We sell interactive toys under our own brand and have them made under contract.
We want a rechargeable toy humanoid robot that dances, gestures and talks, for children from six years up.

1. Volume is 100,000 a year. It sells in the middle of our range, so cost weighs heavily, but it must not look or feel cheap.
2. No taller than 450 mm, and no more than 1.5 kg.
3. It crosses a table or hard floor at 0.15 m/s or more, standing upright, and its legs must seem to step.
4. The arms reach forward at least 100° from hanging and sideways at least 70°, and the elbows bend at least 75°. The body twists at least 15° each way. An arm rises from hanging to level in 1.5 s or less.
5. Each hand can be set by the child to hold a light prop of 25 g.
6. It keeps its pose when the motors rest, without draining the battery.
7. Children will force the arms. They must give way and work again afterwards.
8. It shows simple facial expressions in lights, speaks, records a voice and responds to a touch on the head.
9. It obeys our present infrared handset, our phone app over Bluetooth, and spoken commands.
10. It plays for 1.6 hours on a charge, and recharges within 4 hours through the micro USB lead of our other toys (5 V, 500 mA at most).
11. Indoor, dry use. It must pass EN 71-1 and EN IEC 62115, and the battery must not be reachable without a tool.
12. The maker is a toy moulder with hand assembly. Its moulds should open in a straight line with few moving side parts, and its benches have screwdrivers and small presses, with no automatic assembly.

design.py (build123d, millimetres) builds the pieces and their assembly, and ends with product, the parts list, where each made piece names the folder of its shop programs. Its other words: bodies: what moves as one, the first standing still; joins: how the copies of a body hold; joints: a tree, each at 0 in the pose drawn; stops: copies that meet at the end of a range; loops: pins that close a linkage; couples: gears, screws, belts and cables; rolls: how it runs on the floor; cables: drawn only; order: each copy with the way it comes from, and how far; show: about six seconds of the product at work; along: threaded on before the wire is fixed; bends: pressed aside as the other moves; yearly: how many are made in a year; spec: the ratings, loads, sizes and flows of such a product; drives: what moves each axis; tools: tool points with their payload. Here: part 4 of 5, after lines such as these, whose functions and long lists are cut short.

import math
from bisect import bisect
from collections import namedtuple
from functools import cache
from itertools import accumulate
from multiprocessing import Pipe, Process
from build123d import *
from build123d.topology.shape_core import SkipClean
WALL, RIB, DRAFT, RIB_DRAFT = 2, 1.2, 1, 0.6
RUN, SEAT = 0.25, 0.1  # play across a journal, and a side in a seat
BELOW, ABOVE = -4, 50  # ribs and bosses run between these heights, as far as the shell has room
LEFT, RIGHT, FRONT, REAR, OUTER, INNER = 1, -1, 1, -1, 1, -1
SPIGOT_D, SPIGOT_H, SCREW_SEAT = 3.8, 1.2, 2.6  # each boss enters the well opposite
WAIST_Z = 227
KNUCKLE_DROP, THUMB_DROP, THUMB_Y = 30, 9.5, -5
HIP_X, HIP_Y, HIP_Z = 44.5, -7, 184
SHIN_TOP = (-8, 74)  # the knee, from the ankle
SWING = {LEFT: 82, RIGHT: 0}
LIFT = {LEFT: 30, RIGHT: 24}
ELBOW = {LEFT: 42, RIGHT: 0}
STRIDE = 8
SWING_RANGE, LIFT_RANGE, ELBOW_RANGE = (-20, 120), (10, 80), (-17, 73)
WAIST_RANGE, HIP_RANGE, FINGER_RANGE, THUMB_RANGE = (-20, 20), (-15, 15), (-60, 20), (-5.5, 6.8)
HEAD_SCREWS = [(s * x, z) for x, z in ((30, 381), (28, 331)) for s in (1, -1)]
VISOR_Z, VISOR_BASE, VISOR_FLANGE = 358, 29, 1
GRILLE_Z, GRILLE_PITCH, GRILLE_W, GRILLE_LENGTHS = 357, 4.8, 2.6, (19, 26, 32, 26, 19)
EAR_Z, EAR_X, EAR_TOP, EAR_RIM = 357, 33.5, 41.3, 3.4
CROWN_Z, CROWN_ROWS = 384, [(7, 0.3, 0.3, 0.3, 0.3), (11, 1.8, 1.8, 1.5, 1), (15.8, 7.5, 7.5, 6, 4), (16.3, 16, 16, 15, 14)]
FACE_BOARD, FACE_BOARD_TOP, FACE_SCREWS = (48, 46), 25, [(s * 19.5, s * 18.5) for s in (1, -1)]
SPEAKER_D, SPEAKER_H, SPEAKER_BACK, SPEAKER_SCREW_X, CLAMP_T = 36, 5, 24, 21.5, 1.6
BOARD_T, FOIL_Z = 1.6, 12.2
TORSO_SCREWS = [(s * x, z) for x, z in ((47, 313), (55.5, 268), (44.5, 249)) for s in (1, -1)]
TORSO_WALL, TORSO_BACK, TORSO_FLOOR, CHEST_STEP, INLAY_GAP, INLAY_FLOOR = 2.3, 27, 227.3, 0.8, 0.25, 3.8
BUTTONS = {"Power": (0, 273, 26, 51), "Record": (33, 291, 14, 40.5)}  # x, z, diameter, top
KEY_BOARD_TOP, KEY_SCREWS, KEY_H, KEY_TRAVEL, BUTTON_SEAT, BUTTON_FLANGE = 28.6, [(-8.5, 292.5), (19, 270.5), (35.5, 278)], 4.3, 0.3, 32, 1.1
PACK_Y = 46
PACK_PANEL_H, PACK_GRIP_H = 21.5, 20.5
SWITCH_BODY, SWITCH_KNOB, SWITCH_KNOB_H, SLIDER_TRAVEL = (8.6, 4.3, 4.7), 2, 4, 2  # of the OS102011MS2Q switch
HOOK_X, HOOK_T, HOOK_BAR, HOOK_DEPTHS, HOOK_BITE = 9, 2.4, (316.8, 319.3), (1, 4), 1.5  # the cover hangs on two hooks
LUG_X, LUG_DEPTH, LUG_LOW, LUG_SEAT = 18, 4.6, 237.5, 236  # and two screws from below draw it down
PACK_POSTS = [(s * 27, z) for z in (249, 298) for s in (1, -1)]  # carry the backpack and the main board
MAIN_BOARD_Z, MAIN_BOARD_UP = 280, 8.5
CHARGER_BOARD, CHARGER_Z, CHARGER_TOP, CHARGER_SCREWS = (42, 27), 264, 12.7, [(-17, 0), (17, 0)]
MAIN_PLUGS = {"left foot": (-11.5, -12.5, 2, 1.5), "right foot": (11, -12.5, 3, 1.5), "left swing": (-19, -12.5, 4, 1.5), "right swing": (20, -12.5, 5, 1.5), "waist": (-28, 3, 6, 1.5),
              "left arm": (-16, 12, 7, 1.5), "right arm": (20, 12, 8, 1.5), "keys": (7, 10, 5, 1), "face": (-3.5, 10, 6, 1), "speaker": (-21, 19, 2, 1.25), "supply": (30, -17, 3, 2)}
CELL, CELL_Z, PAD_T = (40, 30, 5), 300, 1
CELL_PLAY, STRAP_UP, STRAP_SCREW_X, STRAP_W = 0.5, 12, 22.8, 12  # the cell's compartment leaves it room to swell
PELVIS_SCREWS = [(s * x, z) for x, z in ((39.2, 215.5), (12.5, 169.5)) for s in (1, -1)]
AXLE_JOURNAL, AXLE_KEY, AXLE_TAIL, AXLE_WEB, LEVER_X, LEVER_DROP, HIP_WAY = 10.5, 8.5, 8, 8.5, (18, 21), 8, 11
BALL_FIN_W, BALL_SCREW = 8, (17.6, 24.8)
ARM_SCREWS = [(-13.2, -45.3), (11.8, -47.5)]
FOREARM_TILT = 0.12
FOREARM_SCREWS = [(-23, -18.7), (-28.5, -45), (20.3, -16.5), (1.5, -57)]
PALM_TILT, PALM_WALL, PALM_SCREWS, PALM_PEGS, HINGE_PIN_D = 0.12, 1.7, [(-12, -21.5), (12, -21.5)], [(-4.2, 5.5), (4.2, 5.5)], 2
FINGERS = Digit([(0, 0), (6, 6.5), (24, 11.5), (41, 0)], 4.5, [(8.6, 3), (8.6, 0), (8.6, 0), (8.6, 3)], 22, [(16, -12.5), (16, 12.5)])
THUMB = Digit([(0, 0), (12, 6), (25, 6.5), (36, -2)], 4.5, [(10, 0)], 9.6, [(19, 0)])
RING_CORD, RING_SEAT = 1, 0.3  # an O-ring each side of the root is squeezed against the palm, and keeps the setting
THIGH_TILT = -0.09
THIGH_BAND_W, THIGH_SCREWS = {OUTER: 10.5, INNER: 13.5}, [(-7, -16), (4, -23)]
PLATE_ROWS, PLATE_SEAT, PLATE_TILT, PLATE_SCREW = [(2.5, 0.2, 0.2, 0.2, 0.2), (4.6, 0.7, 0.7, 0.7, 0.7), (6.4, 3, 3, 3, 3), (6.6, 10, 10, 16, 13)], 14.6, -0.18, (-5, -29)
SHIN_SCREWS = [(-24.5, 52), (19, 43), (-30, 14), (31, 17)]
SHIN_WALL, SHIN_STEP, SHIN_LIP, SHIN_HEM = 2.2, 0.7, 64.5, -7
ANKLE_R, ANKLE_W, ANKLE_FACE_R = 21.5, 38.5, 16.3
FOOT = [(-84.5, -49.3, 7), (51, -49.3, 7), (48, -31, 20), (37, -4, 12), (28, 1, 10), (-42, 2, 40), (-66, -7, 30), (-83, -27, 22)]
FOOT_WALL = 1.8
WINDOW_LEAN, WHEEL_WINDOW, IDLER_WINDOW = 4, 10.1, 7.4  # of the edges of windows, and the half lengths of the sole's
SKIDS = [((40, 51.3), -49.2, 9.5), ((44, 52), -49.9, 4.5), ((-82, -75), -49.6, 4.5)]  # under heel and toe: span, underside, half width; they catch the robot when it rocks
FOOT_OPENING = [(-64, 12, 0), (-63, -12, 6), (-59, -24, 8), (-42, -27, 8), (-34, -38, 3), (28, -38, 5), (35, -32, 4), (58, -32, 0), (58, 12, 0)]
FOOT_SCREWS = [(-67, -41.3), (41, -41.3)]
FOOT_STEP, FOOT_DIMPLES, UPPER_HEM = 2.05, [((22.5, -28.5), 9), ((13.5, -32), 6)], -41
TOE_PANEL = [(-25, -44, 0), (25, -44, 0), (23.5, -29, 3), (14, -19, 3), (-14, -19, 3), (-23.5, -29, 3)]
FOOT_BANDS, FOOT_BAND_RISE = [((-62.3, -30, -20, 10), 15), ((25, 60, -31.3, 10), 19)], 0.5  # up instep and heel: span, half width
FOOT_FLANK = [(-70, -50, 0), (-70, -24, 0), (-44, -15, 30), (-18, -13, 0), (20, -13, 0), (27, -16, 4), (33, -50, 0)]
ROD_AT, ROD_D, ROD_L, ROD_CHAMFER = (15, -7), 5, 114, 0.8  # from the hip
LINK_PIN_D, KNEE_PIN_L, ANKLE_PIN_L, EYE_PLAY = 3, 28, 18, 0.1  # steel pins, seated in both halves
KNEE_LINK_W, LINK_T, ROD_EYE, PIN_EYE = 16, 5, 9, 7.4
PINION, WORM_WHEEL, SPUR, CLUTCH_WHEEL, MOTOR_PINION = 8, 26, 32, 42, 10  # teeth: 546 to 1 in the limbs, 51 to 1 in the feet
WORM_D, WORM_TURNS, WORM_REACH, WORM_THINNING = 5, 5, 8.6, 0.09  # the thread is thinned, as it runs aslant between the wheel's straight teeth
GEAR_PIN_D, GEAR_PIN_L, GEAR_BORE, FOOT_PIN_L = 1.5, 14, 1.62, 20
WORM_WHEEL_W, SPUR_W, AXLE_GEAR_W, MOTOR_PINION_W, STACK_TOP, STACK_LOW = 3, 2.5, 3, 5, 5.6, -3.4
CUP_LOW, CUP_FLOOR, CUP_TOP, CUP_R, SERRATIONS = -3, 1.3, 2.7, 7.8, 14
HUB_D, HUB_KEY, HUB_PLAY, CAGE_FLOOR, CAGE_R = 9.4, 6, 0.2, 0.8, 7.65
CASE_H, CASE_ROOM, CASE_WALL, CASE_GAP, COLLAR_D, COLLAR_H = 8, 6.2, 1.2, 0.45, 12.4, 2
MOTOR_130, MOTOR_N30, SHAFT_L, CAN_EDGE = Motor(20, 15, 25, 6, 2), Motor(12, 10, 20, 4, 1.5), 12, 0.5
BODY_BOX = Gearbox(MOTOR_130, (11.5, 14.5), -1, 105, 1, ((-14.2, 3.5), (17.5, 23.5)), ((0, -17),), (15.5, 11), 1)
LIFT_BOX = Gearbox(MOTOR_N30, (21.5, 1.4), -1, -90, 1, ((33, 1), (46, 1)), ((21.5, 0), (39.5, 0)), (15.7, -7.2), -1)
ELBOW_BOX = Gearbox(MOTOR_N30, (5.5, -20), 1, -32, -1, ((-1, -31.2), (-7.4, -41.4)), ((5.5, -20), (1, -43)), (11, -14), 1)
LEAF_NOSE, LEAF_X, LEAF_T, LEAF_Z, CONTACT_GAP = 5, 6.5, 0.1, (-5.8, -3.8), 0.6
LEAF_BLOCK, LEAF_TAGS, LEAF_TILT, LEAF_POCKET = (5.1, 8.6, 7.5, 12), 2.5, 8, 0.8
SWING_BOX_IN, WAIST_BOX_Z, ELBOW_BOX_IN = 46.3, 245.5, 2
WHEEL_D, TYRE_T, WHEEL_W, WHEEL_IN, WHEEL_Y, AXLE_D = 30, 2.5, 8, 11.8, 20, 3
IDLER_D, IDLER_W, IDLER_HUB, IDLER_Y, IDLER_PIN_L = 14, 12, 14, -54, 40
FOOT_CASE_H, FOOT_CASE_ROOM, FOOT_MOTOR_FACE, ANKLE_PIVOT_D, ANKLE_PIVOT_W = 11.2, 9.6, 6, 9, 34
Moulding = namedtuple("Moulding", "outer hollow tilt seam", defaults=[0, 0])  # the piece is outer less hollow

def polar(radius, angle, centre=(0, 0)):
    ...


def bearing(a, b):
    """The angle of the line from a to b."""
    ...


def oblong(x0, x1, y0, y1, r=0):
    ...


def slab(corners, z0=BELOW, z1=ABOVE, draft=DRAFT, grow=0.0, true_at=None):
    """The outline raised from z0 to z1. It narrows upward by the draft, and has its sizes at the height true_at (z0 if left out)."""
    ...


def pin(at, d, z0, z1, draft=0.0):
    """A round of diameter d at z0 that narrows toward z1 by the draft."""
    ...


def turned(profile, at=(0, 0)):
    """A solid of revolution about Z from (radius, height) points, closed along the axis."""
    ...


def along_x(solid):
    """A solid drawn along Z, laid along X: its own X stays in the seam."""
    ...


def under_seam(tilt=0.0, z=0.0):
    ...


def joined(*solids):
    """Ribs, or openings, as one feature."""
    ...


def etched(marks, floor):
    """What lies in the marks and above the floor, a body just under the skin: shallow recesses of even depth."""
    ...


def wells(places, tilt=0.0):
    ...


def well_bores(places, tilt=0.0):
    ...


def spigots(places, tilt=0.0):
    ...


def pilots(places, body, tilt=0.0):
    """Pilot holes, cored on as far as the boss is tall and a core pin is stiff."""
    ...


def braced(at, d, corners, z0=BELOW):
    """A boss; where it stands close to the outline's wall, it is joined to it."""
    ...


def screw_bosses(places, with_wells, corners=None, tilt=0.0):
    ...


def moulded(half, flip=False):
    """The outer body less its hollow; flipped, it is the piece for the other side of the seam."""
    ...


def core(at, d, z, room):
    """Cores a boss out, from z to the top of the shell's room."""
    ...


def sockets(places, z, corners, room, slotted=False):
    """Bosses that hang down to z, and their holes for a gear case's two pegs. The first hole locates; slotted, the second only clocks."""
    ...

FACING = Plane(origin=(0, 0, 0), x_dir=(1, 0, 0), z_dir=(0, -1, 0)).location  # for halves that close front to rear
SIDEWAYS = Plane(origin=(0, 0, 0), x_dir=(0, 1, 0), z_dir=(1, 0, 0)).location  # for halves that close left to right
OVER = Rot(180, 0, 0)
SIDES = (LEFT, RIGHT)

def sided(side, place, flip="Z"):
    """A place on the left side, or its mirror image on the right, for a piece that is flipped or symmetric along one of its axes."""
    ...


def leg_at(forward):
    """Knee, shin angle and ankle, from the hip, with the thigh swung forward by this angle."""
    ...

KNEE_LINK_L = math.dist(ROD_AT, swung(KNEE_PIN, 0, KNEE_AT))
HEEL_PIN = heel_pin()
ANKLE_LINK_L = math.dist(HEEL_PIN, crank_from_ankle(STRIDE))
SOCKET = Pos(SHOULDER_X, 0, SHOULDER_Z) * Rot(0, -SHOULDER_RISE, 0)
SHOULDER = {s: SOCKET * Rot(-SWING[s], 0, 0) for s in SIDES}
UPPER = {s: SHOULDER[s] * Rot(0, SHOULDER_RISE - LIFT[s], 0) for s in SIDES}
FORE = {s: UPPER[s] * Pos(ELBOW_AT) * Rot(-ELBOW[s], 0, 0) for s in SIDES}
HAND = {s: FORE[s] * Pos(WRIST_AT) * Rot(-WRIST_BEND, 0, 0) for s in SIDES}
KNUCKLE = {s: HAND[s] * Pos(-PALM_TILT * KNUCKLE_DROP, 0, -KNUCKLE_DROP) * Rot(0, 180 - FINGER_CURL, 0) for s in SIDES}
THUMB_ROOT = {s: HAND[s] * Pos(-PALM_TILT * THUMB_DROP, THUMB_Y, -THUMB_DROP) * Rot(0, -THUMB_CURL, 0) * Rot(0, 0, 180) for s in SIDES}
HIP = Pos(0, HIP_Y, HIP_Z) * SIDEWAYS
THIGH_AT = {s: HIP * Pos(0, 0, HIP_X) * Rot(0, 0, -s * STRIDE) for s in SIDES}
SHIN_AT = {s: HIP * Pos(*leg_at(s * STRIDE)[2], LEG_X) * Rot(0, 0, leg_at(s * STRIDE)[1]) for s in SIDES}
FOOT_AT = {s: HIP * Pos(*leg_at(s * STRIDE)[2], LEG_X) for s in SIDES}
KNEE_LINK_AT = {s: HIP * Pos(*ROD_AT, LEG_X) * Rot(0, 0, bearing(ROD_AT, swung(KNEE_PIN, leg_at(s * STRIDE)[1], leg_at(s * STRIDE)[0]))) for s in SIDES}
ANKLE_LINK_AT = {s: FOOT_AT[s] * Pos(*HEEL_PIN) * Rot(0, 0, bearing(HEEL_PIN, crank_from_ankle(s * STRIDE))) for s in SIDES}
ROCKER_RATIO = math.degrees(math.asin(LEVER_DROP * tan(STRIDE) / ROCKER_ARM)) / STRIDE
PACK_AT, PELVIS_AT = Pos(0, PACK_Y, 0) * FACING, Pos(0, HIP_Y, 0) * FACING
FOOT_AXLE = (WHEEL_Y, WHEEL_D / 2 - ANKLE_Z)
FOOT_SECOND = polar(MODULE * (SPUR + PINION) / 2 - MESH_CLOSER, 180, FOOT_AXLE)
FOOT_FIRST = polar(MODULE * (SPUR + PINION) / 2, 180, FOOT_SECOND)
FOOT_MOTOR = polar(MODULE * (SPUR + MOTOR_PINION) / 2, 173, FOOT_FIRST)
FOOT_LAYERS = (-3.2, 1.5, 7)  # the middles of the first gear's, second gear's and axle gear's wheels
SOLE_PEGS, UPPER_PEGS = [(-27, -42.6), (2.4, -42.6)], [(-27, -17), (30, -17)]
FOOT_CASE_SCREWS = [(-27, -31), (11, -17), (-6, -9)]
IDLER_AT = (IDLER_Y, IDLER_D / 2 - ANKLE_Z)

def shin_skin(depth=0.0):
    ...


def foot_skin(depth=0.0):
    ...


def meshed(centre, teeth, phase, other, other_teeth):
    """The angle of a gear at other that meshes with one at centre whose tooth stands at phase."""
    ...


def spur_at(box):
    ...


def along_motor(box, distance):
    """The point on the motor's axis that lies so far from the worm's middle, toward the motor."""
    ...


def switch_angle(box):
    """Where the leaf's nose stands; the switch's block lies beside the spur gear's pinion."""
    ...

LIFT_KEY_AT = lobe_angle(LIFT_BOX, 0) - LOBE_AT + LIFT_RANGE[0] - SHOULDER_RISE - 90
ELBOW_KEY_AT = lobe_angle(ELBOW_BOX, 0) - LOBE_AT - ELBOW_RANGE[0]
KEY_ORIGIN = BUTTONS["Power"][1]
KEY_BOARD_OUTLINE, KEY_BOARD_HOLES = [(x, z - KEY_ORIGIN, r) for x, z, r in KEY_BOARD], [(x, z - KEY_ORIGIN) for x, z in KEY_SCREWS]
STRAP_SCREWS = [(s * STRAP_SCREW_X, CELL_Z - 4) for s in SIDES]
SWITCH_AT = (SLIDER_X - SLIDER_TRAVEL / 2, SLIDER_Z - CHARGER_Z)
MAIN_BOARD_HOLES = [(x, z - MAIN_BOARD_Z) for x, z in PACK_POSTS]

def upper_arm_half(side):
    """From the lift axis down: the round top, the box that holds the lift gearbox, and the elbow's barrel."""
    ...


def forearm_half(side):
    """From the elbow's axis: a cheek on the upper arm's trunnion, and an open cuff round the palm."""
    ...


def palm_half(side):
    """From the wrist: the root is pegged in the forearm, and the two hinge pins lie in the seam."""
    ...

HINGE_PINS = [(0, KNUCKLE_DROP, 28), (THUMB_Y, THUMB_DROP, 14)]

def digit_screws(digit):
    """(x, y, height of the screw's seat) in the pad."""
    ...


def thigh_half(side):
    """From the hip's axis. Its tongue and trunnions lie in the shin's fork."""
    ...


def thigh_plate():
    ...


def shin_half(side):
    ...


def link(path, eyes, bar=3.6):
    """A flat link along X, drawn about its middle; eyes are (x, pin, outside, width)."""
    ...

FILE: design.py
def make_ankle_link():
    end = ANKLE_LINK_L
    return link([((0, 0), (end, 0), LINK_T - 0.4)], [(x, LINK_PIN_D, PIN_EYE - 0.4, LINK_T) for x in (0, end)], 4.6)


@cache
def sole_blank():
    """The white sole with its toe cap and skids, from the ankle's axis."""
    with BuildPart() as sole:
        add(foot_skin())
        add(along_x(slab([(z, y, r) for y, z, r in TOE_PANEL], -95, -55, 0)).intersect(foot_skin(-0.7)).solids())
        add([slab(oblong(*span, low, -46, 1), -1, half) for span, low, half in SKIDS])
        add(under_seam(), mode=Mode.SUBTRACT)
    return sole.part


def sole_windows(low=-55):
    """For the wheel and the idler, from low up through the sole. Their edges lean, so that the mould can shut off along them."""
    windows = ((FOOT_AXLE, WHEEL_WINDOW, WHEEL_IN + WHEEL_W + 1), (IDLER_AT, IDLER_WINDOW, IDLER_HUB / 2 + 0.25))
    return [slab(oblong(y - reach, y + reach, low, z - 2), BELOW, width, WINDOW_LEAN, true_at=width) for (y, z), reach, width in windows]


@cache
def sole_half(side):
    """Two pegs of the foot's gearbox hold it; the silver upper lies under its rim."""
    inner = side == INNER
    with BuildPart() as outer:
        add(sole_blank())
        add(wells(FOOT_SCREWS) if inner else spigots(FOOT_SCREWS), mode=Mode.SUBTRACT if inner else Mode.ADD)
    seats, seat_holes = sockets(SOLE_PEGS, FOOT_CASE_H + 8.05, FOOT, foot_skin(FOOT_WALL), slotted=True)
    with BuildPart() as openings:
        add([slab(FOOT_OPENING, true_at=20), *seat_holes, pin(IDLER_AT, AXLE_D + 0.38, 5, IDLER_PIN_L / 2 + 0.2, RIB_DRAFT)])
        add(sole_windows())
        add(core(IDLER_AT, 2.6, 19, foot_skin(FOOT_WALL)))
        add(well_bores(FOOT_SCREWS) if inner else pilots(FOOT_SCREWS, foot_skin()))
    with BuildPart() as hollow:
        add(foot_skin(FOOT_WALL))
        add(joined(*screw_bosses(FOOT_SCREWS, inner, FOOT), *seats, *braced(IDLER_AT, AXLE_D + 3.2, FOOT, IDLER_HUB / 2 + 0.3)), mode=Mode.SUBTRACT)
        add(openings)
    return Moulding(outer.part, hollow.part)


def ankle_scoop(grow):
    return turned([(ANKLE_R + 0.3 + grow, 34.6 - grow), (ANKLE_R + 5.5 + grow, 40 - grow), (ANKLE_R + 9 + grow, 46)])


@cache
def foot_upper_half():
    with BuildPart() as outer:
        add(foot_skin(FOOT_STEP))
        add(etched([slab(FOOT_FLANK, 27, draft=-DRAFT)], foot_skin(FOOT_STEP + 0.5)), mode=Mode.SUBTRACT)
        add(etched([pin(at, d, 20, ABOVE, -DRAFT) for at, d in FOOT_DIMPLES], foot_skin(FOOT_STEP + 0.9)), mode=Mode.SUBTRACT)
        add(joined(*(slab(oblong(*span), -0.5, half) for span, half in FOOT_BANDS)).intersect(foot_skin(FOOT_STEP - FOOT_BAND_RISE)).solids())
        add([under_seam(), ankle_scoop(0)], mode=Mode.SUBTRACT)
    seats, seat_holes = sockets(UPPER_PEGS, FOOT_CASE_H + 8.05, FOOT, foot_skin(FOOT_STEP + FOOT_WALL + 0.3), slotted=True)
    hem = [(-95, -60, 0), (60, -60, 0), (60, -36, 0), (37, -36, 0), (31, UPPER_HEM, 0), (9.4, UPPER_HEM, 0), (7.4, -38.5, 0), (-2.6, -38.5, 0), (-4.6, UPPER_HEM, 0),
           (-20, UPPER_HEM, 0), (-22, -38.5, 0), (-37, -38.5, 0), (-45, -31, 0), (-60, -29, 0), (-67, -22, 0), (-67, 10, 0), (-95, 10, 0)]
    with BuildPart() as hollow:
        add(foot_skin(FOOT_STEP + FOOT_WALL + 0.3))
        add(joined(ankle_scoop(FOOT_WALL), *seats), mode=Mode.SUBTRACT)
        add(joined(slab(hem, true_at=20), *seat_holes, pin((0, 0), 2 * ANKLE_R + 1.6, BELOW, ABOVE, RIB_DRAFT)))
        add(shin_skin(-1.2).cut(slab(oblong(-60, 60, -40, SHIN_HEM - 3.5), -9, ABOVE, -DRAFT)))
    return Moulding(outer.part, hollow.part)


def make_foot_upper_left():
    return moulded(foot_upper_half())


def make_foot_upper_right():
    return moulded(foot_upper_half(), flip=True)


def make_left_thigh_plate():
    return moulded(thigh_plate())


def make_right_thigh_plate():
    return moulded(thigh_plate(), flip=True)


# The four halves of each limb link: the right limb's are the left limb's, flipped through the seam
def make_left_upper_arm_outer():
    return moulded(upper_arm_half(OUTER))


def make_left_upper_arm_inner():
    return moulded(upper_arm_half(INNER), flip=True)


def make_right_upper_arm_outer():
    return moulded(upper_arm_half(OUTER), flip=True)


def make_right_upper_arm_inner():
    return moulded(upper_arm_half(INNER))


def make_left_forearm_outer():
    return moulded(forearm_half(OUTER))


def make_left_forearm_inner():
    return moulded(forearm_half(INNER), flip=True)


def make_right_forearm_outer():
    return moulded(forearm_half(OUTER), flip=True)


def make_right_forearm_inner():
    return moulded(forearm_half(INNER))


def make_left_palm_outer():
    return moulded(palm_half(OUTER))


def make_left_palm_inner():
    return moulded(palm_half(INNER), flip=True)


def make_right_palm_outer():
    return moulded(palm_half(OUTER), flip=True)


def make_right_palm_inner():
    return moulded(palm_half(INNER))


def make_left_thigh_outer():
    return moulded(thigh_half(OUTER))


def make_left_thigh_inner():
    return moulded(thigh_half(INNER), flip=True)


def make_right_thigh_outer():
    return moulded(thigh_half(OUTER), flip=True)


def make_right_thigh_inner():
    return moulded(thigh_half(INNER))


def make_left_shin_outer():
    return moulded(shin_half(OUTER))


def make_left_shin_inner():
    return moulded(shin_half(INNER), flip=True)


def make_right_shin_outer():
    return moulded(shin_half(OUTER), flip=True)


def make_right_shin_inner():
    return moulded(shin_half(INNER))


def make_left_sole_outer():
    return moulded(sole_half(OUTER))


def make_left_sole_inner():
    return moulded(sole_half(INNER), flip=True)


def make_right_sole_outer():
    return moulded(sole_half(OUTER), flip=True)


def make_right_sole_inner():
    return moulded(sole_half(INNER))


# ================================================================ where each copy stands, what holds it, and how it goes in
PLACES, BODIES = {}, {"pelvis": []}
JOINS, JOINTS, STOPS, LOOPS, COUPLES, DRIVES, BENDS, TOOLS, WHEELS, GEARBOXES = [], [], [], [], [], [], [], [], [], {}
NAME = {LEFT: "left", RIGHT: "right"}


def put(piece, place, body):
    """Notes a copy of the piece on that body, and gives its name."""
    PLACES.setdefault(piece, []).append(place)
    BODIES.setdefault(body, []).append(copy := f"{piece}-{len(PLACES[piece])}")
    return copy


def copies(piece, part):
    return [place * part for place in PLACES[piece]]


def spot(place, *at):
    return [round(v, 4) for v in (place * Pos(*(at or (0, 0, 0)))).position]


def way(place, x=0, y=0, z=0):
    return [round(b - a, 6) for a, b in zip(place.position, (place * Pos(x, y, z)).position)]


def step(things, place=None, z=1, travel=45, x=0, y=0):
    """They come in along an axis of the place: Z, unless x or y is given."""
    things = [things] if isinstance(things, str) else things
    return {"put": things, "from": way(place, x, y, 0 if x or y else z), "travel": travel} if place else {"put": things}


def group(name, steps):
    return {"group": name, "steps": steps}


def hinge(name, on, moves, place, axis, limits=None, drawn=0, **words):
    JOINTS.append({"name": name, "type": "hinge", "on": on, "moves": moves, "at": spot(place), "axis": axis, **({"range": [v - drawn for v in limits]} if limits else {}), **words})


def screwed(frame, places, side, body, tilt=0.0, seat=SCREW_SEAT, piece="Screw"):
    """The step that drives screws from that side of the frame's seam."""
    return step([put(piece, frame * Pos(x, y, tilt * y + side * seat) * Rot(90 - 90 * side, 0, 0), body) for x, y in places], frame, side, 12)


def limb_gearbox(joint, kind, box, frame, carrier, driven, flat):
    """The gearbox of a joint. carrier holds its case; driven holds its hub, on a key whose flat looks along that direction."""
    size = "Large" if box.motor == MOTOR_130 else "Small"
    up, spur = way(frame, z=1), spur_at(box)
    hub = bearing((0, 0), [Vector(flat).dot(Vector(way(frame, *d))) for d in ((1, 0), (0, 1))])
    spur_phase = meshed((0, 0), CLUTCH_WHEEL, hub, spur, PINION)
    wheel_phase = meshed(spur, SPUR, spur_phase, box.wheel, PINION)
    middle = along_motor(box, 0)
    shaft = frame * Plane((*middle, 0), x_dir=(*polar(-1, box.worm_angle), 0), z_dir=(*polar(-1, box.worm_angle + 90 * box.motor_side), 0)).location
    worm_phase = box.motor_side * WORM_WHEEL * (wheel_phase - box.worm_angle)
    base, lid = (put(f"{kind} case {half}", frame, carrier) for half in ("base", "lid"))
    pins = [put("Gear pin", frame * Pos(*at, -GEAR_PIN_L / 2), carrier) for at in (spur, box.wheel)]
    switch, leaf = (put(piece, frame * Rot(0, 0, switch_angle(box)), carrier) for piece in ("Home switch", "Switch leaf"))
    can = put(f"{size} motor", shaft * Pos(0, 0, -WORM_REACH), carrier)
    rotor, screw = put(f"{size} rotor", shaft * Pos(0, 0, -WORM_REACH), f"{joint} rotor"), put(f"{size} worm", shaft * Rot(0, 0, worm_phase), f"{joint} rotor")
    first = put("Worm wheel", frame * Pos(*box.wheel) * Rot(0, 0, wheel_phase), f"{joint} worm wheel")
    second = put("Metal spur gear", frame * Pos(*spur) * Rot(0, 0, spur_phase), f"{joint} spur gear")
    cup, spider = (put(piece, frame * Rot(0, 0, hub), driven) for piece in ("Clutch wheel", "Clutch hub"))
    pawl, spring = (put(piece, frame * Rot(0, 0, hub) * Pos(0, 0, CUP_LOW + CAGE_FLOOR), driven) for piece in ("Clutch pawl", "Clutch spring"))
    hinge(f"{joint} spur gear", carrier, f"{joint} spur gear", frame * Pos(*spur), up)
    hinge(f"{joint} worm wheel", carrier, f"{joint} worm wheel", frame * Pos(*box.wheel), up)
    hinge(f"{joint} rotor", carrier, f"{joint} rotor", shaft, way(shaft, z=1))
    COUPLES.extend([{"follows": f"{joint} spur gear", "drive": joint, "ratio": -box.turn * CLUTCH_WHEEL / PINION, "between": [second, cup]},
                    {"follows": f"{joint} worm wheel", "drive": f"{joint} spur gear", "ratio": -SPUR / PINION, "between": [first, second]},
                    {"follows": f"{joint} rotor", "drive": f"{joint} worm wheel", "ratio": box.motor_side * WORM_WHEEL, "between": [screw, first]}])
    # 1.15 mN m at 7,300 rpm or 0.87 at 7,700, through 546 to 1 at 36 per cent; the clutch sets the peak
    DRIVES.append({"joint": joint, "by": [can, rotor], "peak": 0.42, **({"rated": 0.22, "speed": 80} if size == "Large" else {"rated": 0.17, "speed": 85})})
    JOINS.extend([[screw, rotor, "press"], [switch, base, "glue"]])
    BENDS.append([leaf, spider])
    GEARBOXES[joint] = frame, shaft, box, carrier
    return group(f"{joint} gearbox", [step(base), step(pins, frame), step([switch, leaf], frame), step(spider, frame), step(pawl, frame), step(spring, frame), step(cup, frame),
                                      group(f"{joint} motor", [step([can, rotor]), step(screw, shaft)]), step(f"@{joint} motor", frame),
                                      step(first, frame), step(second, frame), step(lid, frame), screwed(frame, box.screws, 1, carrier)])


def foot_gearbox(s, link):
    """Motor, three spur stages and the driven axle. The ankle link is caught between the case halves."""
    frame, foot, joint = sided(s, FOOT_AT[s]), f"{NAME[s]} foot", f"{NAME[s]} wheels"
    up = way(frame, z=1)
    second_phase = meshed(FOOT_AXLE, SPUR, 0, FOOT_SECOND, PINION)
    first_phase = meshed(FOOT_SECOND, SPUR, second_phase, FOOT_FIRST, PINION)
    base, lid = put("Foot case base", frame, foot), put("Foot case lid", frame, foot)
    pins = [put("Foot gear pin", frame * Pos(*at, -FOOT_PIN_L / 2), foot) for at in (FOOT_FIRST, FOOT_SECOND)]
    heel = put("Ankle link pin", frame * Pos(*HEEL_PIN, -ANKLE_PIN_L / 2), foot)
    face = frame * Pos(*FOOT_MOTOR, -FOOT_MOTOR_FACE)
    can, rotor = put("Large motor", face, foot), put("Large rotor", face, f"{joint} rotor")
    pinion = put("Motor pinion", face * Pos(0, 0, 1.4) * Rot(0, 0, meshed(FOOT_FIRST, SPUR, first_phase, FOOT_MOTOR, MOTOR_PINION)), f"{joint} rotor")
    first, second = (put("Spur gear", frame * Pos(*at, layer + STACK_TOP - SPUR_W / 2) * Rot(0, 0, phase) * OVER, f"{joint} {name} gear")
                     for name, at, layer, phase in zip(("first", "second"), (FOOT_FIRST, FOOT_SECOND), FOOT_LAYERS, (first_phase, second_phase)))
    centre = frame * Pos(*FOOT_AXLE)
    gear, axle = put("Axle gear", centre * Pos(0, 0, FOOT_LAYERS[2]), joint), put("Axle", centre, joint)
    hubs, tyres = ([put(piece, centre * Pos(0, 0, w * (WHEEL_IN + WHEEL_W / 2)), joint) for w in (1, -1)] for piece in ("Wheel", "Tyre"))
    hinge(joint, foot, joint, centre, [1, 0, 0])
    for name, at in (("second gear", FOOT_SECOND), ("first gear", FOOT_FIRST), ("rotor", FOOT_MOTOR)):
        hinge(f"{joint} {name}", foot, f"{joint} {name}", frame * Pos(*at), [1, 0, 0])
    COUPLES.extend([{"follows": f"{joint} second gear", "drive": joint, "ratio": -SPUR / PINION, "between": [second, gear]},
                    {"follows": f"{joint} first gear", "drive": f"{joint} second gear", "ratio": -SPUR / PINION, "between": [first, second]},
                    {"follows": f"{joint} rotor", "drive": f"{joint} first gear", "ratio": -SPUR / MOTOR_PINION, "between": [pinion, first]}])
    DRIVES.append({"joint": joint, "by": [can, rotor], "rated": 0.043, "peak": 0.11, "speed": 850})  # 1.15 mN m at 7,300 rpm through 51 to 1 at 73 per cent: 0.22 m/s; 2.95 mN m at the bridge's limit
    JOINS.extend([[pinion, rotor, "press"], [axle, gear, "press"]])
    JOINS.extend(join for hub, tyre in zip(hubs, tyres) for join in ([axle, hub, "press"], [tyre, hub, "snap"]))  # a tyre snaps over its wheel's bead, and its stretch carries the drive
    WHEELS.append([joint, *tyres[:1]])
    return group(f"{foot} gearbox", [step(base), step([*pins, heel], frame), group(f"{joint} motor", [step([can, rotor]), step(pinion, frame)]), step(f"@{joint} motor", frame),
                                     step(first, frame), step(second, frame), group(f"{joint} axle", [step(axle), step(gear, frame)]), step(f"@{joint} axle", frame),
                                     step(link, frame), step(lid, frame), screwed(frame, FOOT_CASE_SCREWS, 1, foot),
                                     *(part for w, hub, tyre in zip((1, -1), hubs, tyres) for part in (group(hub + " with tyre", [step(hub), step(tyre, frame)]), step(f"@{hub} with tyre", frame, w)))])


def halves(s, link_name, frame, body):
    return [put(f"{NAME[s].title()} {link_name} {half}", frame, body) for half in ("outer", "inner")]


def leg(s):
    """The steps that build a leg and hang it on its hip axle."""
    name = NAME[s]
    thigh, shin, foot, idler = (f"{name} {part}" for part in ("thigh", "shin", "foot", "idler"))
    at_thigh, at_shin, at_foot = (sided(s, frames[s]) for frames in (THIGH_AT, SHIN_AT, FOOT_AT))
    at_rod, at_heel = sided(s, KNEE_LINK_AT[s]), sided(s, ANKLE_LINK_AT[s])
    knee_link, ankle_link = put("Knee link", at_rod, f"{name} knee link"), put("Ankle link", at_heel, f"{name} ankle link")
    thighs, shins, soles = halves(s, "thigh", at_thigh, thigh), halves(s, "shin", at_shin, shin), halves(s, "sole", at_foot, foot)
    uppers = [put(f"Foot upper {half}", at_foot, foot) for half in ("left", "right")]
    at_plate, at_idler = at_thigh * Pos(0, 0, s * PLATE_SEAT), at_foot * Pos(*IDLER_AT)
    plate, axle = put(f"{name.title()} thigh plate", at_plate, thigh), put("Idler pin", at_idler * Pos(0, 0, -IDLER_PIN_L / 2), foot)
    roller = put("Idler", at_idler, idler)
    crank_pin = put("Ankle link pin", at_heel * Pos(ANKLE_LINK_L, 0, -ANKLE_PIN_L / 2), thigh)
    knee_pin = put("Knee pin", at_rod * Pos(KNEE_LINK_L, 0, -KNEE_PIN_L / 2), shin)
    forward, lean = [-1, 0, 0], lambda angle: leg_at(angle)[1]
    hinge(f"{name} hip", "pelvis", thigh, at_thigh, forward, HIP_RANGE, s * STRIDE, holds_by="load")  # no motor: the feet roll the legs to and fro
    hinge(f"{name} knee", thigh, shin, at_shin * Pos(*SHIN_TOP), [1, 0, 0], [a + lean(a) for a in HIP_RANGE], s * STRIDE + lean(s * STRIDE))
    hinge(f"{name} ankle", shin, foot, at_foot, [1, 0, 0], [-lean(a) for a in HIP_RANGE], -lean(s * STRIDE))
    hinge(f"{name} knee link", "pelvis", f"{name} knee link", at_rod, forward)
    hinge(f"{name} ankle link", foot, f"{name} ankle link", at_heel, forward)
    hinge(idler, foot, idler, at_idler, [1, 0, 0])
    WHEELS.append([idler, roller])
    LOOPS.extend([{"between": [f"{name} knee link", shin], "at": spot(at_rod, KNEE_LINK_L, 0), "axis": [1, 0, 0]},
                  {"between": [f"{name} ankle link", thigh], "at": spot(at_heel, ANKLE_LINK_L, 0), "axis": [1, 0, 0]}])
    STOPS.extend({"joint": f"{name} hip", "at": end - s * STRIDE, "between": [thighs[1], "Link rod-1"]} for end in HIP_RANGE)
    steps = [foot_gearbox(s, ankle_link), step(f"@{foot} gearbox"), step(thighs[0], at_thigh, s), step(crank_pin, at_thigh, -s), step(knee_link, at_thigh, -s), step(thighs[1], at_thigh, -s),
             screwed(at_thigh, THIGH_SCREWS, s, thigh, s * THIGH_TILT), step(shins[0], at_shin, s), step(knee_pin, at_shin, -s), step(shins[1], at_shin, -s), screwed(at_shin, SHIN_SCREWS, -s, shin),
             step(uppers[0], at_foot), step(uppers[1], at_foot, -1), step(soles[0], at_foot, s),
             step(axle, at_foot, -s), step(roller, at_foot, -s), step(soles[1], at_foot, -s), screwed(at_foot, FOOT_SCREWS, -s, foot)]
    return [group(f"{name} leg", steps), step(f"@{name} leg", at_thigh, s), screwed(at_thigh, [(0, 0)], s, thigh),
            step(plate, at_thigh, s), screwed(at_plate, [PLATE_SCREW], s, thigh, s * PLATE_TILT, 1.7)]


def digit(s, kind, sizes, frame, limits, pin_length, pin_piece):
    """The fingers or the thumb of a hand: the steps that close it, before its pin goes in."""
    body, frame = f"{NAME[s]} {kind.lower()}" + "s" * (kind == "Finger"), sided(s, frame, "Y")
    back, pad = put(f"{kind} back", frame, body), put(f"{kind} pad", frame, body)
    hinge_pin = put(pin_piece, frame * Rot(90, 0, 0) * Pos(0, 0, -pin_length / 2), f"{NAME[s]} forearm")
    rings = [put("Friction ring", frame * Pos(0, w * (sizes.root / 2 - RING_SEAT + RING_CORD / 2)) * Rot(90, 0, 0), body) for w in (1, -1)]
    hinge(body, f"{NAME[s]} forearm", body, frame, way(frame, y=1), limits, holds_by=[rings[0], f"{NAME[s].title()} palm outer-1"])
    screws = [put("Short screw", frame * Pos(x, y, z) * OVER, body) for x, y, z in digit_screws(sizes)]
    return body, (back, pad), hinge_pin, [step(back), step(pad, frame, -1), step(screws, frame, -1, 12), *(step(ring, frame, y=w) for ring, w in zip(rings, (1, -1)))]


def arm(s):
    """The group of an arm with its swing gearbox, built from the upper arm outward."""
    name = NAME[s]
    ball, upper, fore = f"{name} shoulder", f"{name} upper arm", f"{name} forearm"
    at_ball, at_upper, at_fore, at_hand = (sided(s, place) for place in (SHOULDER[s] * FACING, UPPER[s] * SIDEWAYS, FORE[s] * SIDEWAYS, HAND[s] * SIDEWAYS))
    at_stub = sided(s, SHOULDER[s] * Plane((0, 0, 0), x_dir=(0, 0, 1), z_dir=(-1, 0, 0)).location, "Y")
    swing_axis, lift_axis, elbow_axis = way(at_ball, x=-s), way(at_ball, z=1), way(at_upper, z=-1)
    hinge(f"{name} swing", "torso", ball, at_ball, swing_axis, SWING_RANGE, SWING[s])
    hinge(f"{name} lift", ball, upper, at_ball, lift_axis, LIFT_RANGE, LIFT[s])
    hinge(f"{name} elbow", upper, fore, at_fore, elbow_axis, ELBOW_RANGE, ELBOW[s])
    limits = lambda whole, drawn: [v - drawn[s] for v in whole]
    swing = limb_gearbox(f"{name} swing", "Body", BODY_BOX, sided(s, SOCKET * Pos(-SWING_BOX_IN, 0, 0) * SIDEWAYS * OVER), "torso", ball, way(at_stub, x=1))
    lift = limb_gearbox(f"{name} lift", "Lift", LIFT_BOX, sided(s, UPPER[s] * FACING * Rot(0, 0, -90)), upper, ball, way(at_ball, *polar(1, LIFT_KEY_AT)))
    elbow = limb_gearbox(f"{name} elbow", "Elbow", ELBOW_BOX, sided(s, FORE[s] * Pos(-ELBOW_BOX_IN, 0, 0) * SIDEWAYS), fore, upper, way(at_upper, *polar(1, ELBOW_KEY_AT)))
    balls = [put(f"{name.title()} ball {half}", at_ball, ball) for half in ("front", "rear")]
    stub, uppers, fores, palms = put("Shoulder stub", at_stub, ball), halves(s, "upper arm", at_upper, upper), halves(s, "forearm", at_fore, fore), halves(s, "palm", at_hand, fore)
    fingers, finger, knuckle_pin, finger_steps = digit(s, "Finger", FINGERS, KNUCKLE[s], FINGER_RANGE, HINGE_PINS[0][2], "Knuckle pin")
    thumb, thumb_halves, thumb_pin, thumb_steps = digit(s, "Thumb", THUMB, THUMB_ROOT[s], THUMB_RANGE, HINGE_PINS[1][2], "Thumb pin")
    STOPS.extend({"joint": f"{name} swing", "at": end, "between": [stub, "Torso front-1"]} for end in limits(SWING_RANGE, SWING))
    STOPS.extend({"joint": joint, "at": at, "between": pair} for joint, ends, pairs in ((fingers, FINGER_RANGE, ([finger[0], palms[0]], [finger[1], thumb_halves[1]])),
                 (thumb, THUMB_RANGE, ([thumb_halves[0], fores[1]], [thumb_halves[1], palms[1]]))) for at, pair in zip(ends, pairs))
    TOOLS.append({"on": palms[1], "at": spot(at_hand, 0, -KNUCKLE_DROP, -s * 18), "payload_kg": 0.025})
    hand = [step(palms[1]), group(thumb, thumb_steps), step(f"@{thumb}", at_hand, -s), step(thumb_pin, at_hand, x=1, travel=13),
            group(fingers, [*finger_steps, step(knuckle_pin, at_hand, x=1)]), {**step(f"@{fingers}", at_hand, s), "turn": {**{key: JOINTS[-2][key] for key in ("at", "axis")}, "angle": FINGER_RANGE[0] + 10}},
            step(palms[0], at_hand, s), screwed(at_hand, PALM_SCREWS, -s, fore, s * PALM_TILT)]
    return group(f"{name} arm", [step(uppers[0]), lift, step(f"@{name} lift gearbox", at_upper, -s), elbow, step(f"@{name} elbow gearbox", at_upper, -s), step(uppers[1], at_upper, -s),
                                 screwed(at_upper, ARM_SCREWS, -s, upper), step(fores[0], at_fore, s), group(f"{name} hand", hand), step(f"@{name} hand", at_fore, -s), step(fores[1], at_fore, -s),
                                 screwed(at_fore, FOREARM_SCREWS, -s, fore, s * FOREARM_TILT), step(balls[0], at_ball, s), step(stub, at_ball, -s), step(balls[1], at_ball, -s),
                                 screwed(at_ball, [BALL_SCREW], -s, ball), swing, step(f"@{name} swing gearbox", at_stub)])


def head():
    face, up = FACING * Pos(0, VISOR_Z, FACE_BOARD_TOP - BOARD_T), Pos(0, 0, 0)
    front, rear, window, mask = (put(piece, FACING, "torso") for piece in ("Head front", "Head rear", "Visor", "LED mask"))
    board, neck = put("Face board", face, "torso"), put("Neck", up, "torso")
    cap, foil = put("Crown", Pos(0, 0, CROWN_Z), "torso"), put("Touch foil", Pos(0, -4, CROWN_Z + FOIL_Z), "torso")
    back = FACING * Pos(0, GRILLE_Z, -SPEAKER_BACK) * OVER
    speaker, clamp = put("Speaker", back, "torso"), put("Speaker clamp", back * Pos(0, 0, -CLAMP_T), "torso")
    ears = []
    for s in SIDES:
        at = sided(s, Pos(EAR_X, 0, EAR_Z) * SIDEWAYS)
        ring, plate = (put(f"{NAME[s].title()} ear {part}", at, "torso") for part in ("ring", "plate"))
        JOINS.append([plate, ring, "glue"])
        ears += [group(f"{NAME[s]} ear", [step(ring), step(plate, at, s)]), step(f"@{NAME[s]} ear", FACING, -1)]
    JOINS.append([foil, cap, "glue"])  # by its own adhesive
    return group("head", [step(front), step(window, FACING, -1), group("face", [step(mask), step(board, face, -1), screwed(face, FACE_SCREWS, -1, "torso", seat=0)]), step("@face", FACING, -1),
                          *ears, group("crown", [step(cap), step(foil, up, -1)]), step("@crown", FACING, -1), step(neck, FACING, -1),
                          group("head rear", [step(rear), step(speaker, FACING), step(clamp, FACING), screwed(back, [(s * SPEAKER_SCREW_X, 0) for s in SIDES], -1, "torso", seat=CLAMP_T)]),
                          step("@head rear", FACING, -1), screwed(FACING, HEAD_SCREWS, -1, "torso")])

def chest():
    front, band, trim = (put(piece, FACING, "torso") for piece in ("Torso front", "Waist band front", "Collar"))
    at_board = FACING * Pos(0, KEY_ORIGIN, KEY_BOARD_TOP - BOARD_T)
    board, buttons, keys = put("Key board", at_board, "torso"), [], []
    for name, (x, z, _, _) in BUTTONS.items():
        at, body = FACING * Pos(x, z, KEY_BOARD_TOP), f"{name.lower()} button"
        switch, plunger, pad = put("Tact switch", at, "torso"), put("Tact plunger", at, body), put("Key pad", at, body)
        buttons.append(put(f"{name} button", FACING * Pos(x, z), body))
        keys += [step([switch, plunger], FACING), step(pad, FACING)]
        JOINS.extend([[switch, board, "solder"], [pad, plunger, "glue"]])
        # A finger presses it and the switch's dome pushes it back; the foam's give adds 0.5 to this travel
        JOINTS.append({"name": body, "type": "slide", "on": "torso", "moves": body, "at": spot(at), "axis": [0, 1, 0], "range": [0, KEY_TRAVEL], "holds_by": "hand"})
        STOPS.extend([{"joint": body, "at": 0, "between": [buttons[-1], front]}, {"joint": body, "at": KEY_TRAVEL, "between": [plunger, switch]}])
    JOINS.extend([[band, front, "glue"], [trim, front, "glue"]])
    return group("chest", [step(front), step(band, FACING), step(trim, FACING), step(buttons, FACING, -1), group("keys", [step(board), *keys]), step("@keys", FACING, -1),
                           screwed(at_board, KEY_BOARD_HOLES, -1, "torso", seat=0)])


def back():
    """The steps that close the torso. The harnesses come out through the backpack's window, and are plugged in before its cover goes on."""
    rear, band = put("Torso rear", FACING, "torso"), put("Waist band rear", FACING, "torso")
    base, cover = put("Backpack base", PACK_AT, "torso"), put("Backpack cover", PACK_AT, "torso")
    main, charger = put("Main board", MAIN_AT, "torso"), put("Charger board", CHARGER_AT, "torso")
    at_switch = CHARGER_AT * Pos(*SWITCH_AT, BOARD_T)
    switch = put("Slide switch", at_switch, "torso")
    knob, slider = (put(piece, at_switch * Pos(SLIDER_TRAVEL / 2, 0), "slider") for piece in ("Switch knob", "Slider"))
    floor = PACK_GRIP_H - WALL
    pad, cell = put("Cell pad", PACK_AT * Pos(0, CELL_Z + 2, PAD_T / 2 - floor), "torso"), put("Cell", PACK_AT * Pos(0, CELL_Z, PAD_T + CELL[2] / 2 - floor), "torso")
    at_strap = PACK_AT * Pos(0, STRAP_SCREWS[0][1], -STRAP_UP)
    cell_strap = put("Cell strap", at_strap, "torso")
    JOINS.extend([[band, rear, "glue"], [switch, charger, "solder"], [pad, cover, "glue"], [cell, pad, "glue"]])
    JOINTS.append({"name": "switch", "type": "slide", "on": "torso", "moves": "slider", "at": spot(at_switch), "axis": way(at_switch, x=-1), "range": [0, SLIDER_TRAVEL], "holds_by": [knob, switch]})
    STOPS.extend({"joint": "switch", "at": at, "between": [slider, cover]} for at in (0, SLIDER_TRAVEL))
    lid = [step(cover), step(slider, FACING), group("charger", [step(charger), step([switch, knob], CHARGER_AT)]), step("@charger", FACING),
           screwed(CHARGER_AT, CHARGER_SCREWS, -1, "torso", seat=0), step(pad, FACING), step(cell, FACING),
           step(cell_strap, FACING), screwed(at_strap, [(x, 0) for x, _ in STRAP_SCREWS], 1, "torso", seat=CLAMP_T)]
    below = Plane((0, PACK_Y, 0), x_dir=(1, 0, 0), z_dir=(0, 0, -1)).location
    return [group("back", [step(rear), step(band, FACING, -1), step(base, FACING, -1), screwed(FACING, PACK_POSTS, 1, "torso", seat=1.4 - TORSO_BACK)]), step("@back", FACING, -1, 60),
            screwed(FACING, TORSO_SCREWS, -1, "torso"), step(main, MAIN_AT), screwed(MAIN_AT, MAIN_BOARD_HOLES, 1, "torso", seat=BOARD_T),
            group("cover", lid), {"put": ["@cover"], "path": [[0, 0, HOOK_BITE + 2 * SEAT], [0, 45, 0]]}, screwed(below, [(s * LUG_X, LUG_DEPTH) for s in SIDES], 1, "torso", seat=-LUG_SEAT)]


def pelvis():
    """The legs are hung while the pelvis is open, so that the foot leads can be laid in its seam and in the waist post's slit."""
    rear, front, up = put("Pelvis rear", PELVIS_AT, "pelvis"), put("Pelvis front", PELVIS_AT, "pelvis"), Pos(0, 0, 0)
    rod_, post = put("Link rod", HIP * Pos(*ROD_AT), "pelvis"), put("Waist post", up, "pelvis")
    at_rocker = Pos(0, HIP_Y, HIP_Z - LEVER_DROP) * Rot(0, 0, -ROCKER_RATIO * STRIDE) * FACING
    rocker, axles = put("Hip rocker", at_rocker, "rocker"), [put("Hip axle", sided(s, HIP * Rot(0, 0, -s * STRIDE), "X"), f"{NAME[s]} thigh") for s in SIDES]
    hip_rod = put("Hip rod", HIP, "left thigh")
    hinge("rocker", "pelvis", "rocker", at_rocker, [0, 0, -1])
    COUPLES.extend([{"follows": "rocker", "drive": "left hip", "ratio": ROCKER_RATIO, "between": [rocker, axles[0]]},
                    {"follows": "right hip", "drive": "rocker", "ratio": -1 / ROCKER_RATIO, "between": [axles[1], rocker]}])
    JOINS.append([rod_, rear, "press"])
    hinge("waist", "pelvis", "torso", Pos(0, 0, WAIST_Z), [0, 0, 1], WAIST_RANGE)
    STOPS.extend({"joint": "waist", "at": end, "between": [post, "Torso front-1"]} for end in WAIST_RANGE)
    return [step(rear), step(rod_, HIP, travel=90), group("hips", [step(rocker), step(axles[0], HIP), step(hip_rod, HIP, -1, 90), step(axles[1], HIP, -1)]), step("@hips", FACING),
            *leg(LEFT), *leg(RIGHT), step(post, FACING), step(front, FACING), screwed(PELVIS_AT, PELVIS_SCREWS, -1, "pelvis")]


MAIN_AT = PACK_AT * Pos(0, MAIN_BOARD_Z, MAIN_BOARD_UP) * Rot(0, 180, 0)
CHARGER_AT = PACK_AT * Pos(0, CHARGER_Z, BOARD_T - CHARGER_TOP) * Rot(0, 180, 0)
WAIST_BOX_AT = Plane((0, 0, WAIST_BOX_Z), x_dir=(0, 1, 0), z_dir=(0, 0, -1)).location
ORDER = [*pelvis(), limb_gearbox("waist", "Body", BODY_BOX, WAIST_BOX_AT, "torso", "pelvis", [-1, 0, 0]), step("@waist gearbox", WAIST_BOX_AT, -1),
         chest(), step("@chest", FACING, travel=60), arm(LEFT), step("@left arm", FACING, -1, 60), arm(RIGHT), step("@right arm", FACING, -1, 60),
         head(), step("@head", FACING, -1, 60), *back()]


# ================================================================ wiring, all
# The ways of the harnesses, from the main board's plugs on, in the frame of each link; those of the right side are mirrored
PLUG_H = 6.1
PAIR, HOME_PAIR = ["red", "black"], ["green", "yellow"]
ARM_WAY = {"torso": [(15, 48, 289), (8, 47, 283), (7, 38, 281), (7.5, 22, 281.5), (12, 0, 286), (18, -18, 284), (24, -24, 282), (44, -23, 285), (48, -20, 289), (48, -15, 292)],
           "shoulder": [(-29, -6, 0), (-25, -3.2, 0), (-14, -5, 0.5), (-12.5, -10, 1)],
           "upper arm": [(-7.5, -10, -3), (-6.5, -9.5, -8), (-3, -11, -25), (3, -10, -32), (8, -5, -39), (8, -2, -47)],
           "forearm": [(8, -9, 4), (7, -6, -5), (7, -1, -14), (9, -3, -26), (9, -7, -46), (6, -5, -50), (0.3, -3.3, -50.9)]}
LEG_WAY = {"pelvis": [(4, -5, 213), (12, -7, 200), (21, -7, 195), (26, -7, 195)],
           "thigh": [(-1, 10, -15), (-6, 8, -8), (-13, -3, -3), (-13, -25, 2), (-3, -48, 6), (2, -60, 6)],
           "shin": [(-5, 62, -4), (-12, 35, -9), (-19, 5, -16)],
           "foot": [(-22, -22, -21), (-22, -30, -31), (-18, -33, -34), (-13.5, -34, -33)]}
SWING_WAY = [(16, 49, 270), (9, 48, 276), (7, 40, 278), (8, 22, 278), (14, 0, 274), (19, -20.5, 273.5), (24.5, -25.5, 274.5), (33.6, -25, 274.8)]
LIFT_BRANCH = [(5, -2, -50), (1, -3, -52), (-7, -2.8, -51.6)]
# Both feet's pairs pass round the waist's gearbox, into the slit of the waist post and down its bore
FOOT_PLUG_WAY = [(9, 49, 270), (4, 48, 276), (3, 40, 278)]
POST_WAY = {"torso": [(3, 22, 278), (14, 10, 268), (30, 2, 257), (34, -2, 244), (32, 0, 235), (16, 0, 233)], "pelvis": [(6, 0, 232.8), (2, 0, 230), (1, -1, 222)]}
# The harnesses that stay in torso and head
WAIST_WAY = [(22, 49, 281), (6, 51, 279), (0, 42, 279), (0, 22, 279), (4, 0, 274), (10, -22, 262), (13, -26, 253), (14, -25, 247)]
KEY_WAY = [(-6, 48, 288), (-4, 47, 283), (-3.5, 40, 282), (-3.5, 22, 283), (-2, 0, 283), (1, -24, 284)]
FACE_WAY = [(3, 48, 288), (1, 47, 283), (0.5, 40, 282), (0.5, 22, 283), (0, 4, 298), (0, -1, 322), (0, -9, 336), (0, -20.4, 340)]
SPEAKER_WAY = [(18, 50, 297), (7, 51, 287), (4, 41, 282.5), (4, 22, 283), (4, 7, 298), (4, 5, 322), (5, 15, 341), (6, 26.1, 347.5)]
CELL_WAY = [(18, 60.5, 284.9), (23.1, 55.9, 275.2), (22.1, 52, 274), (16.6, 48.4, 273.7), (10.5, 52.5, 273.8)]
# The supply's lead lies in a loop, so that the cover can be laid beside the backpack while it is plugged in
SUPPLY_WAY = [(-16, 52.3, 254.2), (-13, 47.5, 253), (4, 46, 252), (16, 46, 247), (22, 46, 255), (16, 46, 262), (-7, 44, 259), (-20, 47, 256), (-27, 47.5, 260), (-30, 43.8, 263)]
FOIL_WAY = [(-11.5, -23.3, 377.5), (-10, -14, 381), (-7, -9, 391), (-5, -6, 395.9)]
# The leads of the home switches fork off so many points before the motor, and run in the frame of their gearbox to the hole in its base
HOME_WAYS = {"waist": (4, [(11, 9, -20)]),
             "left swing": (4, [(20, 10, 14), (22, 10, 0), (20, 11, -11)]), "right swing": (4, [(16, 10, -17)]),
             "left lift": (3, [(49, 8, -5), (42, 10, -5), (27, 4, -10.5), (21, -3, -11)]), "right lift": (8, []),
             "left elbow": (1, [(-3, -51, -4.5), (-2, -53, -8), (6, -42.5, -9.5), (7, -31, -10), (11, -20, -11)]), "right elbow": (6, [(2, -10, -11)])}


def run(body, points, frame=Location(), side=LEFT):
    return [(body, Vector(side * x, y, z)) for x, y, z in (spot(frame, *point) for point in points)]


def plugged(name):
    """The top of a plug on the main board, and of each of its pins."""
    x, y, ways, pitch = MAIN_PLUGS[name]
    return run("torso", [(x, y, PLUG_H)], MAIN_AT), run("torso", [(x + (k - (ways - 1) / 2) * pitch, y, PLUG_H) for k in range(ways)], MAIN_AT)


def cable(d, colour, *runs):
    """A cable through the points of its runs; at each it heads along the circle through that point and its neighbours."""
    bodies, points = zip(*(pair for pairs in runs for pair in pairs))
    chords = [b - a for a, b in zip(points, points[1:])]
    ways = [(u.normalized() * v.length + v.normalized() * u.length).normalized() for u, v in zip(chords, chords[1:])]
    first, last = (chords[k].normalized() * 2 * chords[k].normalized().dot(ways[k]) - ways[k] for k in (0, -1))
    return {"d": d, "finish": f"{colour} plastic", "through": [[body, *([round(v, 3) for v in vector] for vector in pair)] for body, *pair in zip(bodies, points, [first, *ways, last])]}


def harness(d, colours, *runs, pins=(), fan=None, ring=0, first=0):
    """A wire of each colour, side by side in a ring round the runs, which others may share.
    With pins, each starts at its own; fan is the step from terminal to terminal at the far end."""
    across, ring, wires = Vector(1, 0.3, 0.1), ring or len(colours), [[] for _ in colours]
    for body, at, heading in cable(d, colours[0], *runs)["through"]:
        across = (across - Vector(heading) * across.dot(Vector(heading))).normalized()
        for k, points in enumerate(wires, first):
            points.append((body, Vector(at) + across.rotate(Axis((0, 0, 0), heading), 360 * k / ring) * (d / 2 / math.sin(math.pi / ring))))
    for k, points in enumerate(wires):
        points[0] = pins[k] if pins else points[0]
        points[-1] = (body, Vector(at) + Vector(fan) * (k - (len(wires) - 1) / 2)) if fan else points[-1]
    return [cable(d, colour, points) for colour, points in zip(colours, wires)]


def from_plug(name, d, colours, *runs, **words):
    top, pins = plugged(name)
    return harness(d, colours, top, *runs, pins=pins, **words)


def drive_wires(joint, d, points, pins, ring=4, first=0):
    """The motor's pair ends at its terminals; the home switch's pair forks off before them, and ends on the switch's tags."""
    (frame, _, box, carrier), (early, onward), (x0, x1, _, y1) = GEARBOXES[joint], HOME_WAYS[joint], LEAF_BLOCK
    tags = Rot(0, 0, switch_angle(box)) * Pos((x0 + x1) / 2, y1 + LEAF_TAGS, sum(LEAF_Z) / 2)
    inside = [(*box.leads, -CASE_H - 0.6), (*box.leads, 0.2 - CASE_ROOM), spot(tags)]
    return [*harness(d, PAIR, points, pins=pins[:2], ring=ring, first=first),
            *harness(d, HOME_PAIR, points[:-early], run(carrier, onward + inside, frame), pins=pins[2:], fan=way(frame * tags, x=x1 - x0 - 1.8), ring=ring, first=first + 2)]


def side_cables(s):
    name = NAME[s]
    (arm_plug, pins), (swing_plug, swing_pins) = plugged(f"{name} arm"), plugged(f"{name} swing")
    shoulder, upper, fore = (run(f"{name} {link}", ARM_WAY[link], frames[s], s) for link, frames in (("shoulder", SHOULDER), ("upper arm", UPPER), ("forearm", FORE)))
    trunk = arm_plug + run("torso", ARM_WAY["torso"], side=s) + shoulder + upper
    leg_runs = [run("torso", FOOT_PLUG_WAY, side=s), *(run(link, points) for link, points in POST_WAY.items()), run("pelvis", LEG_WAY["pelvis"], side=s), run(f"{name} thigh", LEG_WAY["thigh"], THIGH_AT[s], s),
                *(run(f"{name} {link}", LEG_WAY[link], sided(s, frames[s])) for link, frames in (("shin", SHIN_AT), ("foot", FOOT_AT)))]
    return [*drive_wires(f"{name} lift", 0.42, trunk + run(f"{name} upper arm", LIFT_BRANCH, UPPER[s], s), [pins[k] for k in (0, 1, 4, 5)], 8),
            *drive_wires(f"{name} elbow", 0.42, trunk + fore, [pins[k] for k in (3, 2, 4, 6)], 8, 4),
            *drive_wires(f"{name} swing", 0.45, swing_plug + run("torso", SWING_WAY, side=s), swing_pins),
            *from_plug(f"{name} foot", 0.55, PAIR, *leg_runs, ring=4, first=1 + s)]


waist_plug, waist_pins = plugged("waist")
CABLES = [*harness(1.1, PAIR, run("torso", CELL_WAY), fan=(-2, 0, 0), first=1), cable(0.7, "yellow", run("torso", FOIL_WAY)),
          *harness(1.1, PAIR, run("torso", SUPPLY_WAY), pins=run("torso", [(SUPPLY_WAY[0][0] + 2 * s, *SUPPLY_WAY[0][1:]) for s in SIDES]), fan=(0, 0, 4)),
          *from_plug("keys", 0.5, ["blue"] * 5, run("torso", KEY_WAY), fan=(1, 0, 0)), *from_plug("face", 0.45, ["blue"] * 6, run("torso", FACE_WAY), fan=(1, 0, 0)),
          *from_plug("speaker", 0.55, PAIR, run("torso", SPEAKER_WAY)), *drive_wires("waist", 0.45, waist_plug + run("torso", WAIST_WAY), waist_pins),
          *side_cables(LEFT), *side_cables(RIGHT)]


# The sculpted shells take minutes to build, so each family of pieces that share their skins is built beside the others
FAMILIES = [("torso_front",), ("torso_rear", "waist_band_rear"), ("head", "visor", "backpack"), ("shin", "sole", "foot_upper"), ("thigh", "upper_arm", "pelvis"), ("forearm", "palm", "waist_band", "collar")]


def build_family(makers, line):
    line.send({make.__name__: make() for make in makers})


def build_pieces():
    """Every piece, by the name of its function."""
    makers, lines = [make for name, make in globals().items() if name.startswith("make_") and make.__module__ == __name__], []
    for words in FAMILIES:
        family, (line, far_end) = [make for make in makers if any(f"_{word}" in make.__name__ for word in words)], Pipe()
        Process(target=build_family, args=(family, far_end), daemon=True).start()
        far_end.close()
        makers, lines = [make for make in makers if make not in family], [*lines, line]
    return {make.__name__: make() for make in makers} | {name: part for line in lines for name, part in line.recv().items()}


if __name__ == "__main__":
    piece = build_pieces()
    assembly = Compound(children=[
        *copies("Pelvis rear", piece["make_pelvis_rear"]),  # Pelvis rear
        *copies("Pelvis front", piece["make_pelvis_front"]),  # Pelvis front
        *copies("Link rod", piece["make_link_rod"]),  # Link rod
        *copies("Hip rod", piece["make_hip_rod"]),  # Hip rod
        *copies("Waist post", piece["make_waist_post"]),  # Waist post
        *copies("Hip rocker", piece["make_hip_rocker"]),  # Hip rocker
        *copies("Hip axle", piece["make_hip_axle"]),  # Hip axle
        *copies("Screw", piece["make_screw"]),  # Screw
        *copies("Knee link", piece["make_knee_link"]),  # Knee link
        *copies("Ankle link", piece["make_ankle_link"]),  # Ankle link
        *copies("Knee pin", piece["make_knee_pin"]),  # Knee pin
        *copies("Ankle link pin", piece["make_ankle_link_pin"]),  # Ankle link pin
        *copies("Left thigh outer", piece["make_left_thigh_outer"]),  # Left thigh outer
        *copies("Left thigh inner", piece["make_left_thigh_inner"]),  # Left thigh inner
        *copies("Left shin outer", piece["make_left_shin_outer"]),  # Left shin outer
        *copies("Left shin inner", piece["make_left_shin_inner"]),  # Left shin inner
        *copies("Left sole outer", piece["make_left_sole_outer"]),  # Left sole outer
        *copies("Left sole inner", piece["make_left_sole_inner"]),  # Left sole inner
        *copies("Foot upper left", piece["make_foot_upper_left"]),  # Foot upper left
        *copies("Foot upper right", piece["make_foot_upper_right"]),  # Foot upper right
        *copies("Left thigh plate", piece["make_left_thigh_plate"]),  # Left thigh plate
        *copies("Idler pin", piece["make_idler_pin"]),  # Idler pin
        *copies("Idler", piece["make_idler"]),  # Idler
        *copies("Foot case base", piece["make_foot_case_base"]),  # Foot case base
        *copies("Foot case lid", piece["make_foot_case_lid"]),  # Foot case lid
        *copies("Foot gear pin", piece["make_foot_gear_pin"]),  # Foot gear pin
        *copies("Large motor", piece["make_large_motor"]),  # Large motor
        *copies("Large rotor", piece["make_large_rotor"]),  # Large rotor
        *copies("Motor pinion", piece["make_motor_pinion"]),  # Motor pinion
        *copies("Spur gear", piece["make_spur_gear"]),  # Spur gear
        *copies("Axle gear", piece["make_axle_gear"]),  # Axle gear
        *copies("Axle", piece["make_axle"]),  # Axle
        *copies("Wheel", piece["make_wheel"]),  # Wheel
        *copies("Tyre", piece["make_tyre"]),  # Tyre
        *copies("Right thigh outer", piece["make_right_thigh_outer"]),  # Right thigh outer
        *copies("Right thigh inner", piece["make_right_thigh_inner"]),  # Right thigh inner
        *copies("Right shin outer", piece["make_right_shin_outer"]),  # Right shin outer
        *copies("Right shin inner", piece["make_right_shin_inner"]),  # Right shin inner
        *copies("Right sole outer", piece["make_right_sole_outer"]),  # Right sole outer
        *copies("Right sole inner", piece["make_right_sole_inner"]),  # Right sole inner
        *copies("Right thigh plate", piece["make_right_thigh_plate"]),  # Right thigh plate
        *copies("Body case base", piece["make_body_case_base"]),  # Body case base
        *copies("Body case lid", piece["make_body_case_lid"]),  # Body case lid
        *copies("Gear pin", piece["make_gear_pin"]),  # Gear pin
        *copies("Home switch", piece["make_home_switch"]),  # Home switch
        *copies("Switch leaf", piece["make_switch_leaf"]),  # Switch leaf
        *copies("Large worm", piece["make_large_worm"]),  # Large worm
        *copies("Worm wheel", piece["make_worm_wheel"]),  # Worm wheel
        *copies("Metal spur gear", piece["make_metal_spur_gear"]),  # Metal spur gear
        *copies("Clutch wheel", piece["make_clutch_wheel"]),  # Clutch wheel
        *copies("Clutch hub", piece["make_clutch_hub"]),  # Clutch hub
        *copies("Clutch pawl", piece["make_clutch_pawl"]),  # Clutch pawl
        *copies("Clutch spring", piece["make_clutch_spring"]),  # Clutch spring
        *copies("Torso front", piece["make_torso_front"]),  # Torso front
        *copies("Waist band front", piece["make_waist_band_front"]),  # Waist band front
        *copies("Collar", piece["make_collar"]),  # Collar
        *copies("Key board", piece["make_key_board"]),  # Key board
        *copies("Tact switch", piece["make_tact_switch"]),  # Tact switch
        *copies("Tact plunger", piece["make_tact_plunger"]),  # Tact plunger
        *copies("Key pad", piece["make_key_pad"]),  # Key pad
        *copies("Power button", piece["make_power_button"]),  # Power button
        *copies("Record button", piece["make_record_button"]),  # Record button
        *copies("Lift case base", piece["make_lift_case_base"]),  # Lift case base
        *copies("Lift case lid", piece["make_lift_case_lid"]),  # Lift case lid
